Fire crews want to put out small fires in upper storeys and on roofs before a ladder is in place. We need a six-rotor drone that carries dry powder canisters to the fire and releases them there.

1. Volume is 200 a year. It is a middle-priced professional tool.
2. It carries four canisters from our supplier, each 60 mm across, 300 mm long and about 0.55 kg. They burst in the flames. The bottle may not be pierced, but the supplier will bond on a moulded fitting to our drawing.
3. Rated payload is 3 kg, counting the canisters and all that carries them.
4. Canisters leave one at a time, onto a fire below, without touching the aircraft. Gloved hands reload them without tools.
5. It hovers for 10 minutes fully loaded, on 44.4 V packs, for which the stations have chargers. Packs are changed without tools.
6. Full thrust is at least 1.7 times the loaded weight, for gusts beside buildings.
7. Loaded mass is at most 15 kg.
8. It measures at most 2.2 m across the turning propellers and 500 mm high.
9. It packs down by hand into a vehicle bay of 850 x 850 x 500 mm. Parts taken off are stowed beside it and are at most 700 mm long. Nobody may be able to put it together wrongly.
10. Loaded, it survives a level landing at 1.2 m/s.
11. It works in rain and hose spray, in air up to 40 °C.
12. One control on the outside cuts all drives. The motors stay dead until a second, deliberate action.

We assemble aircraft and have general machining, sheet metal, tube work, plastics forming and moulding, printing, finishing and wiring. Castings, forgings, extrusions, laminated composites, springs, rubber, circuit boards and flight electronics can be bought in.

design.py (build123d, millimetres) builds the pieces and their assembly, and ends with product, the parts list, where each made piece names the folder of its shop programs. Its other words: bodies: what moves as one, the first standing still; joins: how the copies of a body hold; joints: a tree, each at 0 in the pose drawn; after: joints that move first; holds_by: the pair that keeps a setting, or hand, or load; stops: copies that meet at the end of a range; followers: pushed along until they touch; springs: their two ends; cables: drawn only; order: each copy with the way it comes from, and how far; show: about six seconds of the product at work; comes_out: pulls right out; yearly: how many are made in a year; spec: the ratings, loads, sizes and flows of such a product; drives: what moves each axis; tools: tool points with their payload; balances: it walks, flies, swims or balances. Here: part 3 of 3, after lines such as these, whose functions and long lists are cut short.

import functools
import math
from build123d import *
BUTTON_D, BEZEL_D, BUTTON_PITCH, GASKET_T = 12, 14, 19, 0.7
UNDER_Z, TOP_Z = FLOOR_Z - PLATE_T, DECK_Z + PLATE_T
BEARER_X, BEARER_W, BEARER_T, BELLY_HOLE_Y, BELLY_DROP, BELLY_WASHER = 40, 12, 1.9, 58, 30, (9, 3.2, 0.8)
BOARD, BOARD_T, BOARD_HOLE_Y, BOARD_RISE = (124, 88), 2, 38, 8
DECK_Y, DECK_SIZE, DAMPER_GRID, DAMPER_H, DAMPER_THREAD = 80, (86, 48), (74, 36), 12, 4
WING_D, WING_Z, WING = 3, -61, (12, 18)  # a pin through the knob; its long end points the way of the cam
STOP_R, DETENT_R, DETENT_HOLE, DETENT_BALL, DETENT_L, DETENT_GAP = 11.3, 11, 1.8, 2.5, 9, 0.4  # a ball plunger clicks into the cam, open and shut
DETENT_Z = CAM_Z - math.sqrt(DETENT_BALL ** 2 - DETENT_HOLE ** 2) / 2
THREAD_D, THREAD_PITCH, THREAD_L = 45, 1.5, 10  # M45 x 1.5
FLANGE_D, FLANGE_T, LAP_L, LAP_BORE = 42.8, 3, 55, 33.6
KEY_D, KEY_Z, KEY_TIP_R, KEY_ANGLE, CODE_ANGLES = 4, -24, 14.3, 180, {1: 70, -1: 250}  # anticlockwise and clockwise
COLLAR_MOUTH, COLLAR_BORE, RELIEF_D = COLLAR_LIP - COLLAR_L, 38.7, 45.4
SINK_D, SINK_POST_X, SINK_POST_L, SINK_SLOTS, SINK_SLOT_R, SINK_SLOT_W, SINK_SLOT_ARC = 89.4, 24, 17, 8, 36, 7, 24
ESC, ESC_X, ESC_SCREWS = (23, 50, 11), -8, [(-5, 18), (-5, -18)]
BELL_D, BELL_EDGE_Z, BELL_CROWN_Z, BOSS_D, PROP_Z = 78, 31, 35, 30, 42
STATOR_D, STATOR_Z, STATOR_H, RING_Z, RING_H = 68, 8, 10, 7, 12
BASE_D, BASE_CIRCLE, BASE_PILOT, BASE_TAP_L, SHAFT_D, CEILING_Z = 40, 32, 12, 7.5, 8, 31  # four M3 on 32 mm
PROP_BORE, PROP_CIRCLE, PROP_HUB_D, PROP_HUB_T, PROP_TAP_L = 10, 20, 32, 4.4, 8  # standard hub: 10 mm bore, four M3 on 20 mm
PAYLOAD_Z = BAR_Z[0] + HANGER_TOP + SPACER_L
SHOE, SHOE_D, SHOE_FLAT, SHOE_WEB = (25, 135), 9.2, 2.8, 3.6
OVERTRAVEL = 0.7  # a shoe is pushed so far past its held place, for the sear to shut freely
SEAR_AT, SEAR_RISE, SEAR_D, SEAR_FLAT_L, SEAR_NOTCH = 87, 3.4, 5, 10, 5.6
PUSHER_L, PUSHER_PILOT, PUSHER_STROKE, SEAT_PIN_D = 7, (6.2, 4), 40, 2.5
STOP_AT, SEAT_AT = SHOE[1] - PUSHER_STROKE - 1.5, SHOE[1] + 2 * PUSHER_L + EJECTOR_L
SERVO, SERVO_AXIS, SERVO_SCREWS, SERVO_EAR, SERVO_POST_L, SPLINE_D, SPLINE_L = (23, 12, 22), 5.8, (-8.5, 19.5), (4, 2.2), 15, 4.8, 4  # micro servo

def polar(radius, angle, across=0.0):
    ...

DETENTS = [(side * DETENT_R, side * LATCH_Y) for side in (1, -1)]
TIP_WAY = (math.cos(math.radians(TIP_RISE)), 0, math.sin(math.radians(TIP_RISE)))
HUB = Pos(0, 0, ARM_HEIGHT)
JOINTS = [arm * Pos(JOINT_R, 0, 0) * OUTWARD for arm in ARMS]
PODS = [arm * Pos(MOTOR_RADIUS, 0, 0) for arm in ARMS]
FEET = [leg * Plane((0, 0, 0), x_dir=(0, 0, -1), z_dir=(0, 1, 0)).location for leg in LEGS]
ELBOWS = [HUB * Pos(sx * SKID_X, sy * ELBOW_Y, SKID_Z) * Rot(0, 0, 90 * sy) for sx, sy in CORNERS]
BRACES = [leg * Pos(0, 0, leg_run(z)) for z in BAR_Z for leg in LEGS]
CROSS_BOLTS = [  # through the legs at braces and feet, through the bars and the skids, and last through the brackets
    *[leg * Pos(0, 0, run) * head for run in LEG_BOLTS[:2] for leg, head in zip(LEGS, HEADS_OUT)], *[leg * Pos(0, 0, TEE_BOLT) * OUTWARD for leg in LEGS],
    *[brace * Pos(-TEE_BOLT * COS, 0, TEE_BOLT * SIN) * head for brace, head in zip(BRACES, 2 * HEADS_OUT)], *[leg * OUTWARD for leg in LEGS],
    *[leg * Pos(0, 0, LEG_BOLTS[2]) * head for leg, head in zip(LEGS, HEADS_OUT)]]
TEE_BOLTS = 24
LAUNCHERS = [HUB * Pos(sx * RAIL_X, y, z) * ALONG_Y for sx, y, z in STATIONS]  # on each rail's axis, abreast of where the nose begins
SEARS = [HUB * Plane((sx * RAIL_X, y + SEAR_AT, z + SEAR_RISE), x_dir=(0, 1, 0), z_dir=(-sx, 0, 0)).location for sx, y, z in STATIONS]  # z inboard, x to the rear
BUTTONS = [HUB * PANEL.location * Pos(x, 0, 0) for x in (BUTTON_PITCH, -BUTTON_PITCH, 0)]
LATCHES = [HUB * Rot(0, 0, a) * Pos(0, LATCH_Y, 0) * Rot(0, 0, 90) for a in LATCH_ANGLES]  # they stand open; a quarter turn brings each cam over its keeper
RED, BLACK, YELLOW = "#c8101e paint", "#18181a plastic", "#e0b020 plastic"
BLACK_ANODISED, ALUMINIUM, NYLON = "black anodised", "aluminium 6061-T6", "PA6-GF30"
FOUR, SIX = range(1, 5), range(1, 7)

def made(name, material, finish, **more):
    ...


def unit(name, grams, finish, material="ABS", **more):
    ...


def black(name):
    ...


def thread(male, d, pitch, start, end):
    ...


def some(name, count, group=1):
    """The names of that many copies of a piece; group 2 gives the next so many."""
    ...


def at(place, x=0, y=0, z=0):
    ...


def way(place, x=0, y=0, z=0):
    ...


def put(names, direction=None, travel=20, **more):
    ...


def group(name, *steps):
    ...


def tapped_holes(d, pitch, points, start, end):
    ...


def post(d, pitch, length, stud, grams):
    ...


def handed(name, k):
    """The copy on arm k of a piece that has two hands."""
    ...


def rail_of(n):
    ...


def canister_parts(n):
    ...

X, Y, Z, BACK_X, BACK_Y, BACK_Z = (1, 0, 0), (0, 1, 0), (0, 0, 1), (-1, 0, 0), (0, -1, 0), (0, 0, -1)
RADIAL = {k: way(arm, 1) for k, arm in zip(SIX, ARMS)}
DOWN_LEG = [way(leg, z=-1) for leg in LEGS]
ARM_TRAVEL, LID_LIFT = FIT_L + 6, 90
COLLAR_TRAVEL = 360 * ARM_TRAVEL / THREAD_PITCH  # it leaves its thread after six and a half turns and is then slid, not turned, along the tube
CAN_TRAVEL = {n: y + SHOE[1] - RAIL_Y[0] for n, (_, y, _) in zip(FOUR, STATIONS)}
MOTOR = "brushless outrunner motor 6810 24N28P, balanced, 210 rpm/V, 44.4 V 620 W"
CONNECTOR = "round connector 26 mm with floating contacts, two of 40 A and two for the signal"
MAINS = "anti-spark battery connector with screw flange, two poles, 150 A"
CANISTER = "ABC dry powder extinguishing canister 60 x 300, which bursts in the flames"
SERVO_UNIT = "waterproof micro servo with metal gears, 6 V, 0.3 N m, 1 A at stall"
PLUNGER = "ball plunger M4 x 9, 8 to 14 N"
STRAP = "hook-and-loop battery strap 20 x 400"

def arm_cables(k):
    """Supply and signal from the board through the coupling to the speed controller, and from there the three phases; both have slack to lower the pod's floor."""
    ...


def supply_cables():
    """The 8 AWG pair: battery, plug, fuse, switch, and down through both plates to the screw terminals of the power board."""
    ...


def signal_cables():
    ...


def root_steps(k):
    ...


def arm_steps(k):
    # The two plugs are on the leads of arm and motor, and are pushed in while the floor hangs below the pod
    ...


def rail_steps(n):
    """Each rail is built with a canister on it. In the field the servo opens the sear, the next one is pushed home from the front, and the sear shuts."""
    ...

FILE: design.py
def rack_steps(level, name):
    """Level 0 is the upper rack. Each tee is bolted to its bar at once."""
    first, second = 2 * level + 1, 2 * level + 2
    tees = [step for n in range(4 * level + 1, 4 * level + 5) for step in (
        *(put(f"Brace tee {hand}-{n}", way(BRACES[n - 1], y=side), 12) for hand, side in (("left", 1), ("right", -1))), *cross_bolt_steps([12 + n]))]
    top = [put(some("Spacer", 4), Z), put("@payload plate", Z)] if level == 0 else []
    return [*rail_steps(first), *rail_steps(second),
            group(f"{name} rack", put(f"@rail {first}"), put(some(f"{name} bar", 2), BACK_X, 230), put(f"@rail {second}", BACK_X, 150), *top, put(some(f"{name} hanger screw", 4), Z, 45), *tees)]


def cross_bolt_steps(numbers):
    return [put(name, way(CROSS_BOLTS[n - 1], z=side), travel) for n in numbers
            for name, side, travel in ((f"Cross bolt-{n}" if n <= TEE_BOLTS else f"Bracket bolt-{n - TEE_BOLTS}", 1, 30), (f"Cross nut-{n}", -1, 8))]


def latch_steps(n):
    return [group(f"knob {n}", put(f"Latch shaft-{n}"), put(f"Latch wing-{n}", way(LATCHES[n - 1], y=-1))), put(f"@knob {n}", BACK_Z, 100),
            *[put(f"{name}-{n}", Z) for name in ("Wave spring", "Latch cam", "Retaining washer", "Latch screw")]]


def skid_steps(k):
    corners = (2 * k - 1, 2 * k)
    tees = [step for n in corners for step in (*(put(f"Foot tee-{2 * n - half}", way(FEET[n - 1], y=side), 12) for half, side in ((1, 1), (0, -1))), *cross_bolt_steps([20 + n]))]
    ends = [step for n in corners for step in (put(f"Skid elbow-{n}", way(ELBOWS[n - 1], 1)), put(f"Skid tip-{n}", way(ELBOWS[n - 1], *TIP_WAY), 25))]
    return [group(f"skid {k}", put(f"Skid-{k}"), *tees, *ends), put(f"@skid {k}", DOWN_LEG[2 * k - 1], 40), *cross_bolt_steps(8 + n for n in corners)]


def flying(turns, seconds, moves={}):
    return {"move": {**{f"rotor {k}": -360 * turns * (-1) ** k for k in SIX}, **moves}, "seconds": seconds, "steady": True}


product = {
    "name": "Fire-fighting hexacopter",
    "yearly": 200,
    "pieces": {
        **made("Dome", "ABS", RED), **made("Belly", "ABS", RED),
        **made("Lower plate", ALUMINIUM, BLACK_ANODISED), **made("Upper plate", ALUMINIUM, BLACK_ANODISED), **made("Avionics deck", ALUMINIUM, BLACK_ANODISED),
        **made("Power board", "FR4", "green"), **made("Board bearer", ALUMINIUM, "aluminium"),
        **made("Battery tray", "aluminium 5052-H32", BLACK_ANODISED), **made("Battery pad", "foam", "black foam"),
        **made("Keeper", "ASA", BLACK), **made("Latch shaft", ALUMINIUM, BLACK_ANODISED), **made("Latch cam", ALUMINIUM, BLACK_ANODISED),
        **made("Retaining washer", "stainless steel 303", "stainless steel"),
        **made("Arm root", NYLON, RED), **made("Root cover", "ABS", BLACK), **made("Cover gasket", "rubber EPDM", "black rubber"),
        **made("Arm socket", ALUMINIUM, "aluminium", threads=[thread(True, THREAD_D, THREAD_PITCH, (0, 0, 0), (0, 0, -THREAD_L))]),
        **made("Collar", ALUMINIUM, RED, threads=[thread(False, THREAD_D, THREAD_PITCH, (0, 0, COLLAR_MOUTH), (0, 0, -FLANGE_T))]),
        **made("Arm spigot CW", ALUMINIUM, "aluminium"), **made("Arm spigot CCW", ALUMINIUM, "aluminium"), **made("Arm tube", ALUMINIUM, RED),
        **made("Motor mount", ALUMINIUM, "aluminium"), **made("Pod", NYLON, RED), **made("Heat sink", ALUMINIUM, BLACK_ANODISED), **made("Propeller cap", ALUMINIUM, BLACK_ANODISED),
        **made("Leg bracket", ALUMINIUM, BLACK_ANODISED), **made("Leg", "aluminium 7075-T6", BLACK_ANODISED), **made("Upper bar", ALUMINIUM, BLACK_ANODISED),
        **made("Lower bar", ALUMINIUM, BLACK_ANODISED), **made("Skid", ALUMINIUM, BLACK_ANODISED), **made("Skid tip", ALUMINIUM, BLACK_ANODISED),
        **made("Brace tee left", NYLON, BLACK), **made("Brace tee right", NYLON, BLACK), **made("Foot tee", NYLON, BLACK), **made("Skid elbow", "ASA", BLACK),
        **made("Upper rail", ALUMINIUM, "aluminium"), **made("Lower rail", ALUMINIUM, "aluminium"), **made("Hanger", ALUMINIUM, BLACK_ANODISED),
        **made("Spacer", ALUMINIUM, BLACK_ANODISED), **made("Payload plate", ALUMINIUM, BLACK_ANODISED), **made("Release block", ALUMINIUM, BLACK_ANODISED),
        **made("Sear", "stainless steel 303", "stainless steel"), **made("Pusher", "acetal (POM)", "white plastic"), **made("Ejector spring", "stainless steel 304", "stainless steel"),
        # Screws that go into metal without a lock nut are bought with a locking patch, which their names leave out
        **{name: {"bought": "CLINCH M3"} for name in ("Hub nut", "Stop nut", "Supply nut")}, **{name: {"bought": "CLINCH M4"} for name in ("Bracket nut", "Detent nut")},
        "Board standoff": {"bought": f"STANDOFF M3x{BOARD_RISE}"}, "Belly standoff": {"bought": f"STANDOFF M3x{BELLY_DROP}"},
        "Hub bolt": black("ISO4762 M3x65"), "Lug bolt": black("ISO4762 M3x40"), "Belly screw": black("ISO7380 M3x10"), "Board screw": black("ISO7380 M3x8"), "Tray screw": black("ISO7380 M3x6"),
        "Supply screw": black("ISO4762 M3x12"), "Damper screw": black("ISO7380 M3x5"), "Stop screw": black("ISO4762 M3x4"), "Latch screw": black("ISO7380 M4x8"),
        "Cover screw": black("ISO10642 M3x10"), "Socket screw": black("ISO10642 M3x12"), "Motor screw": black("ISO4762 M3x14"), "Propeller screw": black("ISO4762 M3x14"),
        "Sink screw": black("ISO7380 M3x8"), "Controller screw": black("ISO7380 M3x6"), "Bracket screw": black("ISO7380 M4x10"), "Bracket bolt": black("ISO7380 M3x25"),
        "Cross bolt": black("ISO7380 M3x28"), "Cross nut": black("ISO10511 M3"), "Upper hanger screw": black("ISO4762 M3x40"), "Lower hanger screw": black("ISO7380 M3x28"),
        "Block screw": black("ISO4762 M3x8"), "Servo screw": black("ISO4762 M2x6"), "Sear screw": black("ISO4026 M3x3"),
        "Latch wing": black(f"ISO2338 {WING_D}x{sum(WING)}"), "Seat pin": {"bought": f"ISO2338 {SEAT_PIN_D}x12"},
        "Spigot O-ring": {"bought": "ORING 29x1.5"}, "Collar O-ring": {"bought": "ORING 38x1.5"},
        "Key pin": unit(f"cylindrical roller DIN 5402 {KEY_D} x {KEY_D}", 0.4, "stainless steel", "stainless steel 420"),
        "Arm rivet": unit("sealed blind rivet ISO 15973 3.2 x 8, grip 2 to 3.5", 0.3, "aluminium", "aluminium 5052-H32", set=True),
        "Belly washer": unit("large washer ISO 7093 M3", 0.3, "stainless steel", "stainless steel 304"),
        "Sink post": post(3, 0.5, SINK_POST_L, 6, 3.5), "Servo post": post(2, 0.4, SERVO_POST_L, 3, 1.2),
        "Wave spring": unit("wave spring 8.2 x 12, free height 2, 20 N at 1 mm", 0.1, "stainless steel", "stainless spring steel 301", flexible=True),
        "Detent": unit(PLUNGER, 0.6, "stainless steel", "stainless steel 303", threads=[thread(True, 4, 0.7, (0, 0, 0), (0, 0, -DETENT_L))]),
        "Detent ball": unit(PLUNGER, 0.06, "stainless steel", "stainless steel 420"),
        "Stator": unit(MOTOR, 150, "copper", ALUMINIUM, threads=tapped_holes(3, 0.5, [polar(BASE_CIRCLE / 2, 45 + 90 * k) for k in range(4)], 0, BASE_TAP_L)),
        "Motor bell": unit(MOTOR, 115, "#2e2e32 anodised", ALUMINIUM, threads=tapped_holes(3, 0.5, [polar(PROP_CIRCLE / 2, 45 + 90 * k) for k in range(4)], PROP_Z, PROP_Z - PROP_TAP_L)),
        "Propeller CW": unit("carbon fibre propeller 17 x 5.9, clockwise, balanced", 40, BLACK, "carbon fibre"),
        "Propeller CCW": unit("carbon fibre propeller 17 x 5.9, anticlockwise, balanced", 40, BLACK, "carbon fibre"),
        "Speed controller": unit("potted brushless speed controller, 80 V 40 A", 36, "#1c3f8f plastic", ALUMINIUM, threads=tapped_holes(3, 0.5, ESC_SCREWS, 0, 6)),
        "Coupling socket": unit(CONNECTOR, 8, YELLOW, "PA6"), "Coupling plug": unit(CONNECTOR, 9, YELLOW, "PA6"),
        "Motor plug": unit("MR60 three-pole motor plug, 30 A, 60 A for seconds", 4, YELLOW, "PA6"), "Feed plug": unit("XT30 plug with two signal contacts, 15 A, 30 A for seconds", 2, YELLOW, "PA6"),
        "Battery": unit("lithium polymer battery 44.4 V 11 Ah 25C in a hard case with a handle, with protection board and thermistor", 2500, "#2c3340 plastic"),
        "Battery plug": unit(MAINS, 14, YELLOW, "PA6"), "Supply socket": unit(MAINS, 14, YELLOW, "PA6"),
        "Battery strap": unit(STRAP, 6, "black fabric", "fabric"), "Strap flap": unit(STRAP, 2, "black fabric", "fabric"),
        "Main fuse": unit("bolt-down fuse 58 V 150 A in a covered holder", 28, BLACK, "PA6"),
        "Main switch": unit("solid-state main switch with Hall current sensor, 60 V 200 A", 45, "aluminium", ALUMINIUM),
        "Flight controller": unit("flight controller with gyroscopes, accelerometers and barometer, 5 V 3 W", 45, "#e07020 plastic"),
        "Satellite receiver": unit("satellite receiver with compass, 5 V 0.5 W", 20, BLACK),
        "Telemetry radio": unit("telemetry radio, 5 V 1 W", 22, "#50555c plastic"), "Control receiver": unit("radio control receiver, 5 V 0.5 W", 14, "#50555c plastic"),
        "Antenna": unit("self-adhesive 2.4 GHz dipole antenna on an RG316 coaxial lead", 2, BLACK, "PC"),
        "Release driver": unit("potted four-channel servo driver, 6 V 1 A", 25, BLACK),
        "Servo": unit(SERVO_UNIT, 13, BLACK, "PA6"), "Servo output": unit(SERVO_UNIT, 1, "brass", "brass C360"),
        "Damper": unit("silicone gel bobbin mount 10 x 12, 1.5 N/mm, M3 female both ends", 2, "#3060c0 rubber", "silicone",
                       threads=[thread(False, 3, 0.5, (0, 0, 0), (0, 0, DAMPER_THREAD)), thread(False, 3, 0.5, (0, 0, DAMPER_H), (0, 0, DAMPER_H - DAMPER_THREAD))]),
        "Rim seal": unit("self-adhesive foam P-profile seal 12.5 x 4, 92 long", 0.5, "black foam", "foam"), "Stub seal": unit("self-adhesive foam tape 4 x 1, 182 long", 0.1, "black foam", "foam"),
        "Edge trim": unit("rubber edge trim for 1.5 mm sheet, 605 long", 8, "black rubber", "rubber EPDM"),
        "Belly grommet": unit("grommet for a 10 mm hole, bore 4", 0.5, "black rubber", "rubber EPDM"), "Hub grommet": unit("grommet for a 20 mm hole, bore 15", 1.2, "black rubber", "rubber EPDM"),
        **{name: unit(what, 7, finish, "stainless steel 304", threads=[thread(True, BUTTON_D, 0.75, (0, 0, 0), (0, 0, -10))]) for name, what, finish in (
            ("Power button", "latching push button 12 mm, 60 V 0.5 A", "stainless steel"), ("Safety button", "push button 12 mm, 36 V 2 A", "stainless steel"),
            ("Status lamp", "panel LED lamp 12 mm, 5 V 0.2 W", "white plastic"))},
        "Panel gasket": unit(f"sealing washer {BUTTON_D} x {BEZEL_D} x 0.8", 0.1, "black rubber", "rubber EPDM"),
        "Panel nut": unit("panel nut M12 x 0.75", 1, "nickel", "brass C360", threads=[thread(False, BUTTON_D, 0.75, (0, 0, 0), (0, 0, 2))]),
        "Canister bottle": unit(CANISTER, 440, "aluminium", ALUMINIUM), "Canister nose": unit(CANISTER, 40, "#47473a paint", ALUMINIUM),
        "Canister tail": unit(CANISTER, 50, "#2a2c2e plastic", NYLON), "Canister shoe": unit(CANISTER, 13, BLACK, "acetal (POM)"),
    },
    "bodies": {
        "frame": ["Lower plate-1"],
        "lid": ["Dome-1", *some("Keeper", 2)],
        **{f"latch {n}": [f"{name}-{n}" for name in ("Latch shaft", "Latch wing", "Latch cam", "Retaining washer", "Latch screw")] for n in (1, 2)},
        **{f"detent {n}": [f"Detent ball-{n}"] for n in (1, 2)},
        **{f"arm {k}": [f"{name}-{k}" for name in ("Arm tube", "Coupling plug", "Spigot O-ring", "Motor mount", "Pod", "Stator", "Heat sink", "Speed controller", "Motor plug", "Feed plug")] + [handed("Arm spigot", k)]
           + [copy for name, count in (("Arm rivet", 4), ("Motor screw", 4), ("Sink post", 2), ("Sink screw", 2), ("Controller screw", 2)) for copy in some(name, count, k)] for k in SIX},
        **{f"collar {k}": [f"Collar-{k}", f"Collar O-ring-{k}"] for k in SIX},
        **{f"rotor {k}": [f"Motor bell-{k}", handed("Propeller", k), f"Propeller cap-{k}", *some("Propeller screw", 4, k)] for k in SIX},
        **{f"sear {n}": [f"Sear-{n}", f"Sear screw-{n}", f"Servo output-{n}"] for n in FOUR},
        **{f"pusher {n}": [f"Pusher-{2 * n - 1}"] for n in FOUR},
        **{f"canister {n}": canister_parts(n) for n in FOUR},
    },
    "joins": [
        *[[name, "Lower plate-1", "press"] for name in some("Hub nut", 40) + some("Bracket nut", 8) + some("Belly standoff", 4)],
        *[[name, "Upper plate-1", "press"] for name in some("Stop nut", 2) + some("Detent nut", 2) + some("Supply nut", 6)],
        *[[name, f"Board bearer-{n}", "press"] for n in (1, 2) for name in some("Board standoff", 2, n)],
        *[[f"Latch wing-{n}", f"Latch shaft-{n}", "press"] for n in (1, 2)],
        *[[name, "Belly-1", "glue"] for name in some("Rim seal", 6) + some("Board bearer", 2)],
        *[[name, "Dome-1", "glue"] for name in some("Keeper", 2)],
        *[[name, "Battery tray-1", "glue"] for name in ["Battery pad-1", *some("Battery strap", 2)]],
        # The light avionics are stuck on with double-sided tape, which is peeled to change them
        ["Telemetry radio-1", "Upper plate-1", "glue"], ["Control receiver-1", "Upper plate-1", "glue"], ["Antenna-1", "Root cover-2", "glue"], ["Antenna-2", "Root cover-3", "glue"],
        ["Flight controller-1", "Avionics deck-1", "glue"], ["Satellite receiver-1", "Flight controller-1", "glue"], ["Release driver-1", "Payload plate-1", "glue"],
        *[[f"{a}-{k}", f"{b}-{k}", how] for k in SIX for a, b, how in (
            ("Arm socket", "Arm root", "glue"), ("Stub seal", "Arm root", "glue"), ("Coupling socket", "Arm socket", "glue"), ("Motor mount", "Arm tube", "glue"), ("Pod", "Motor mount", "glue"),
            ("Motor plug", "Speed controller", "press"), ("Feed plug", "Speed controller", "press"))],
        *[[handed("Arm spigot", k), f"{name}-{k}", "glue"] for k in SIX for name in ("Arm tube", "Coupling plug")],
        *[[name, f"Arm socket-{k}", "press"] for k in SIX for name in some("Key pin", 2, k)],
        *[[f"Skid elbow-{n + 1}", f"Skid-{n // 2 + 1}", "glue"] for n in range(4)],
        *[[f"Skid tip-{n}", f"Skid elbow-{n}", "glue"] for n in FOUR],
        *[[f"Seat pin-{n}", rail_of(n), "press"] for n in FOUR],
    ],
    "joints": [
        *[{"name": f"arm plug {k}", "type": "slide", "on": "frame", "moves": f"arm {k}", "at": at(JOINTS[k - 1]), "axis": RADIAL[k], "range": [0, ARM_TRAVEL], "comes_out": True,
           "after": {f"collar {k}": COLLAR_TRAVEL}, "holds_by": [f"Collar-{k}", handed("Arm spigot", k)]} for k in SIX],
        *[{"name": f"collar {k}", "type": "screw", "on": "frame", "moves": f"collar {k}", "at": at(JOINTS[k - 1]), "axis": RADIAL[k], "pitch": THREAD_PITCH,
           "range": [0, COLLAR_TRAVEL], "comes_out": True, "holds_by": [f"Collar O-ring-{k}", f"Arm tube-{k}"]} for k in SIX],
        *[{"name": f"rotor {k}", "type": "hinge", "on": f"arm {k}", "moves": f"rotor {k}", "at": at(PODS[k - 1], z=STATOR_Z), "axis": Z} for k in SIX],
        *[{"name": f"latch {n}", "type": "hinge", "on": "frame", "moves": f"latch {n}", "at": at(latch, z=TOP_Z), "axis": BACK_Z, "range": [0, 90],
           "holds_by": [f"Detent ball-{n}", f"Latch cam-{n}"]} for n, latch in enumerate(LATCHES, 1)],
        *[{"name": f"detent {n}", "type": "slide", "on": "frame", "moves": f"detent {n}", "at": at(HUB, *point, DETENT_Z), "axis": Z, "range": [-0.5, 0]} for n, point in enumerate(DETENTS, 1)],
        {"name": "lid", "type": "slide", "on": "frame", "moves": "lid", "at": at(HUB), "axis": Z, "range": [0, LID_LIFT], "comes_out": True},
        *[{"name": f"release {n}", "type": "hinge", "on": "frame", "moves": f"sear {n}", "at": at(SEARS[n - 1]), "axis": X, "range": [0, 90]} for n in FOUR],
        *[{"name": f"canister {n}", "type": "slide", "on": "frame", "moves": f"canister {n}", "at": at(LAUNCHERS[n - 1], z=SEAR_AT), "axis": BACK_Y, "range": [-OVERTRAVEL, CAN_TRAVEL[n]], "comes_out": True,
           "after": {f"release {n}": 90}, "holds_by": [f"Sear-{n}", f"Canister shoe-{n}"]} for n in FOUR],
        *[{"name": f"pusher {n}", "type": "slide", "on": "frame", "moves": f"pusher {n}", "at": at(LAUNCHERS[n - 1], z=SHOE[1]), "axis": BACK_Y, "range": [-OVERTRAVEL, PUSHER_STROKE]} for n in FOUR],
    ],
    "stops": [*[{"joint": f"latch {n}", "at": angle, "between": [f"Latch cam-{n}", f"Stop screw-{n}"]} for n in (1, 2) for angle in (0, 90)],
              {"joint": "lid", "at": 0, "between": ["Dome-1", "Belly-1"]},
              *[{"joint": f"arm plug {k}", "at": 0, "between": [handed("Arm spigot", k), f"Arm socket-{k}"]} for k in SIX],
              *[{"joint": f"canister {n}", "at": -OVERTRAVEL, "between": [f"Canister shoe-{n}", rail_of(n)]} for n in FOUR],
              *[{"joint": f"pusher {n}", "at": PUSHER_STROKE, "between": [f"Pusher-{2 * n - 1}", f"Block screw-{n}"]} for n in FOUR]],
    "followers": [*[{"joint": f"detent {n}", "between": [f"Detent ball-{n}", f"Latch cam-{n}"], "toward": 1} for n in (1, 2)],
                  *[{"joint": f"pusher {n}", "between": [f"Pusher-{2 * n - 1}", f"Canister shoe-{n}"], "toward": 1} for n in FOUR]],
    "springs": [{"copy": f"Ejector spring-{n}", "from": ["frame", at(place, z=SEAT_AT - PUSHER_L)], "to": [f"pusher {n}", at(place, z=SHOE[1] + PUSHER_L)]} for n, place in zip(FOUR, LAUNCHERS)],
    # 210 rpm/V gives 0.045 N m an ampere: 16.5 A in the windings rated, 22 A peak, and 7,700 rpm under load at 44.4 V.
    # A propeller then gives 44 N, and the six together twice the weight; the aircraft hovers at 5,450 rpm and 0.5 N m.
    # A loaded sear takes 54 N x 2.5 mm x (0.2 on the shoe + 0.3 in its block) = 0.07 N m to turn.
    "drives": [*[{"joint": f"rotor {k}", "by": [f"Stator-{k}", f"Motor bell-{k}"], "rated": 0.75, "peak": 1.0, "speed": 46200} for k in SIX],
               *[{"joint": f"release {n}", "by": [f"Servo-{n}", f"Servo output-{n}"], "rated": 0.1, "peak": 0.3, "speed": 600} for n in FOUR]],
    "tools": [{"on": "Payload plate-1", "at": at(HUB, z=PAYLOAD_Z), "payload_kg": 3}],  # these are the rack and canisters as drawn, not a load on top of them
    "balances": True,
    # Rails
    #   44.4 V: battery, plug, 150 A fuse, main switch, 8 AWG pair in silicone to the power board; 45 A hovering, 84 A continuous, 128 A for seconds.
    #   5 V, 1 A drawn: converters U1 and U2 on the power board, 1.25 A each and each behind a fuse of its own, through two diodes and the grey loom
    #     to the flight controller, which feeds receivers, radio and lamp.
    #   6 V 1.25 A: converter U3, behind a third fuse and with a fourth at its output, through the belly's grommet to the release driver, which works one servo at a time.
    # Loads and inputs
    #   Each motor: its 40 A speed controller in the pod, by three 18 AWG phases; that has a 16 AWG pair and a white signal pair from the power board,
    #     through the arm's connector. It has no brake or encoder: the controller senses back-EMF.
    #   Each release servo: a channel of the release driver, by a black three-core lead; the driver has its orders from the flight controller, through loom and board.
    #   Power button: the main switch's enable input, by the red two-core lead; released, it cuts all drives.
    #   Safety button: the latch on the power board, by a grey lead that is joined under the flight controller to two cores of the loom.
    #     Cleared at each switching-on, the latch blocks the signals to all six speed controllers until the button sets it.
    #   Satellite receiver, radio, control receiver, current sensor: the flight controller, by a grey lead each.
    #   Each antenna: its radio, by a coaxial lead. Status lamp: an output of the flight controller, by a red and a black wire.
    # The small plugs at the power board, avionics, buttons and servos, the slack behind them and the cable ties are not drawn
    "cables": supply_cables() + signal_cables() + [lead for k in SIX for lead in arm_cables(k)],
    "order": [
        put("Lower plate-1"), put(some("Hub nut", 40), BACK_Z), put(some("Bracket nut", 8) + some("Belly standoff", 4), Z, 35), put(some("Hub grommet", 8), Z),
        *[group(f"bearer {n}", put(f"Board bearer-{n}"), put(some("Board standoff", 2, n), BACK_Z)) for n in (1, 2)],
        group("belly", put("Belly-1"), put("Belly grommet-1", BACK_Z), put(some("Rim seal", 6), Z), put("@bearer 1", Z, 70), put("@bearer 2", Z, 70)),
        put("@belly", BACK_Z, 70), put(some("Belly washer", 4), BACK_Z), put(some("Belly screw", 4), BACK_Z),
        put(some("Panel gasket", 3), way(BUTTONS[0], z=1)), put(["Power button-1", "Safety button-1", "Status lamp-1"], way(BUTTONS[0], z=1), 25), put(some("Panel nut", 3), way(BUTTONS[0], z=-1), 22),
        put(some("Leg bracket", 2), DOWN_LEG[0], 35), put(some("Leg bracket", 2, 2), DOWN_LEG[2], 35), put(some("Bracket screw", 8), BACK_Z),
        *[step for k in SIX for step in root_steps(k)],
        group("deck", put("Upper plate-1"), put(some("Stop nut", 2) + some("Detent nut", 2) + some("Supply nut", 6), BACK_Z),
              put([*some("Stop screw", 2), *some("Damper", 4), "Hub grommet-9", "Edge trim-1"], Z), put(some("Damper screw", 4), BACK_Z),
              *[put([f"Detent-{n}", f"Detent ball-{n}"], BACK_Z) for n in (1, 2)],
              put([f"{name}-1" for name in ("Supply socket", "Main fuse", "Main switch", "Telemetry radio", "Control receiver", "Avionics deck")], Z),
              put(some("Supply screw", 6) + some("Damper screw", 4, 2), Z), put("Flight controller-1", Z), put("Satellite receiver-1", Z)),
        put("@deck", Z), put(some("Hub bolt", 24), Z, 70), *latch_steps(1), *latch_steps(2),
        # The board goes in from above, with all its leads there to be plugged in, and comes out the same way
        put("Power board-1", Z, 130), put(some("Board screw", 4), Z),
        group("tray", put("Battery tray-1"), put("Battery pad-1", Z), put(some("Battery strap", 2), BACK_Z, 86)), put("@tray", Z, 105), put(some("Tray screw", 4), Z),
        group("payload plate", put("Payload plate-1"), put("Release driver-1", BACK_Z)), *rack_steps(0, "Upper"), *rack_steps(1, "Lower"),
        put(some("Leg", 2, 2), DOWN_LEG[2], 30), put("@Upper rack", DOWN_LEG[2], 310), put("@Lower rack", DOWN_LEG[2], 190), put(some("Leg", 2), DOWN_LEG[0], 335),
        *cross_bolt_steps([*range(1, 9), *range(TEE_BOLTS + 1, TEE_BOLTS + 5)]), *skid_steps(1), *skid_steps(2),
        *[step for k in SIX for step in arm_steps(k)],
        put("Battery-1", Z, 100), put(some("Strap flap", 2), Z), put("Battery plug-1", BACK_X, 12),
        group("lid", put("Dome-1"), put(some("Keeper", 2), BACK_Z, 40)), put("@lid", Z, LID_LIFT),
    ],
    "show": [{"move": {"lid": LID_LIFT}, "seconds": 0.6}, {"move": {"lid": 0}, "seconds": 0.5}, {"move": {"latch 1": 90, "latch 2": 90}, "seconds": 0.3}, flying(2, 1.4),
             *[step for n in FOUR for step in (flying(2 * n + 0.5, 0.2, {f"release {n}": 90}), flying(2 * n + 2, 0.7, {f"canister {n}": CAN_TRAVEL[n]}))]],
    "spec": {"grams": 12000, "volts": 44.4,
             "loads": [{"on": f"Motor mount-{k}", "newtons": 44, "way": Z, "at": at(PODS[k - 1])} for k in (1, 2)]},
}
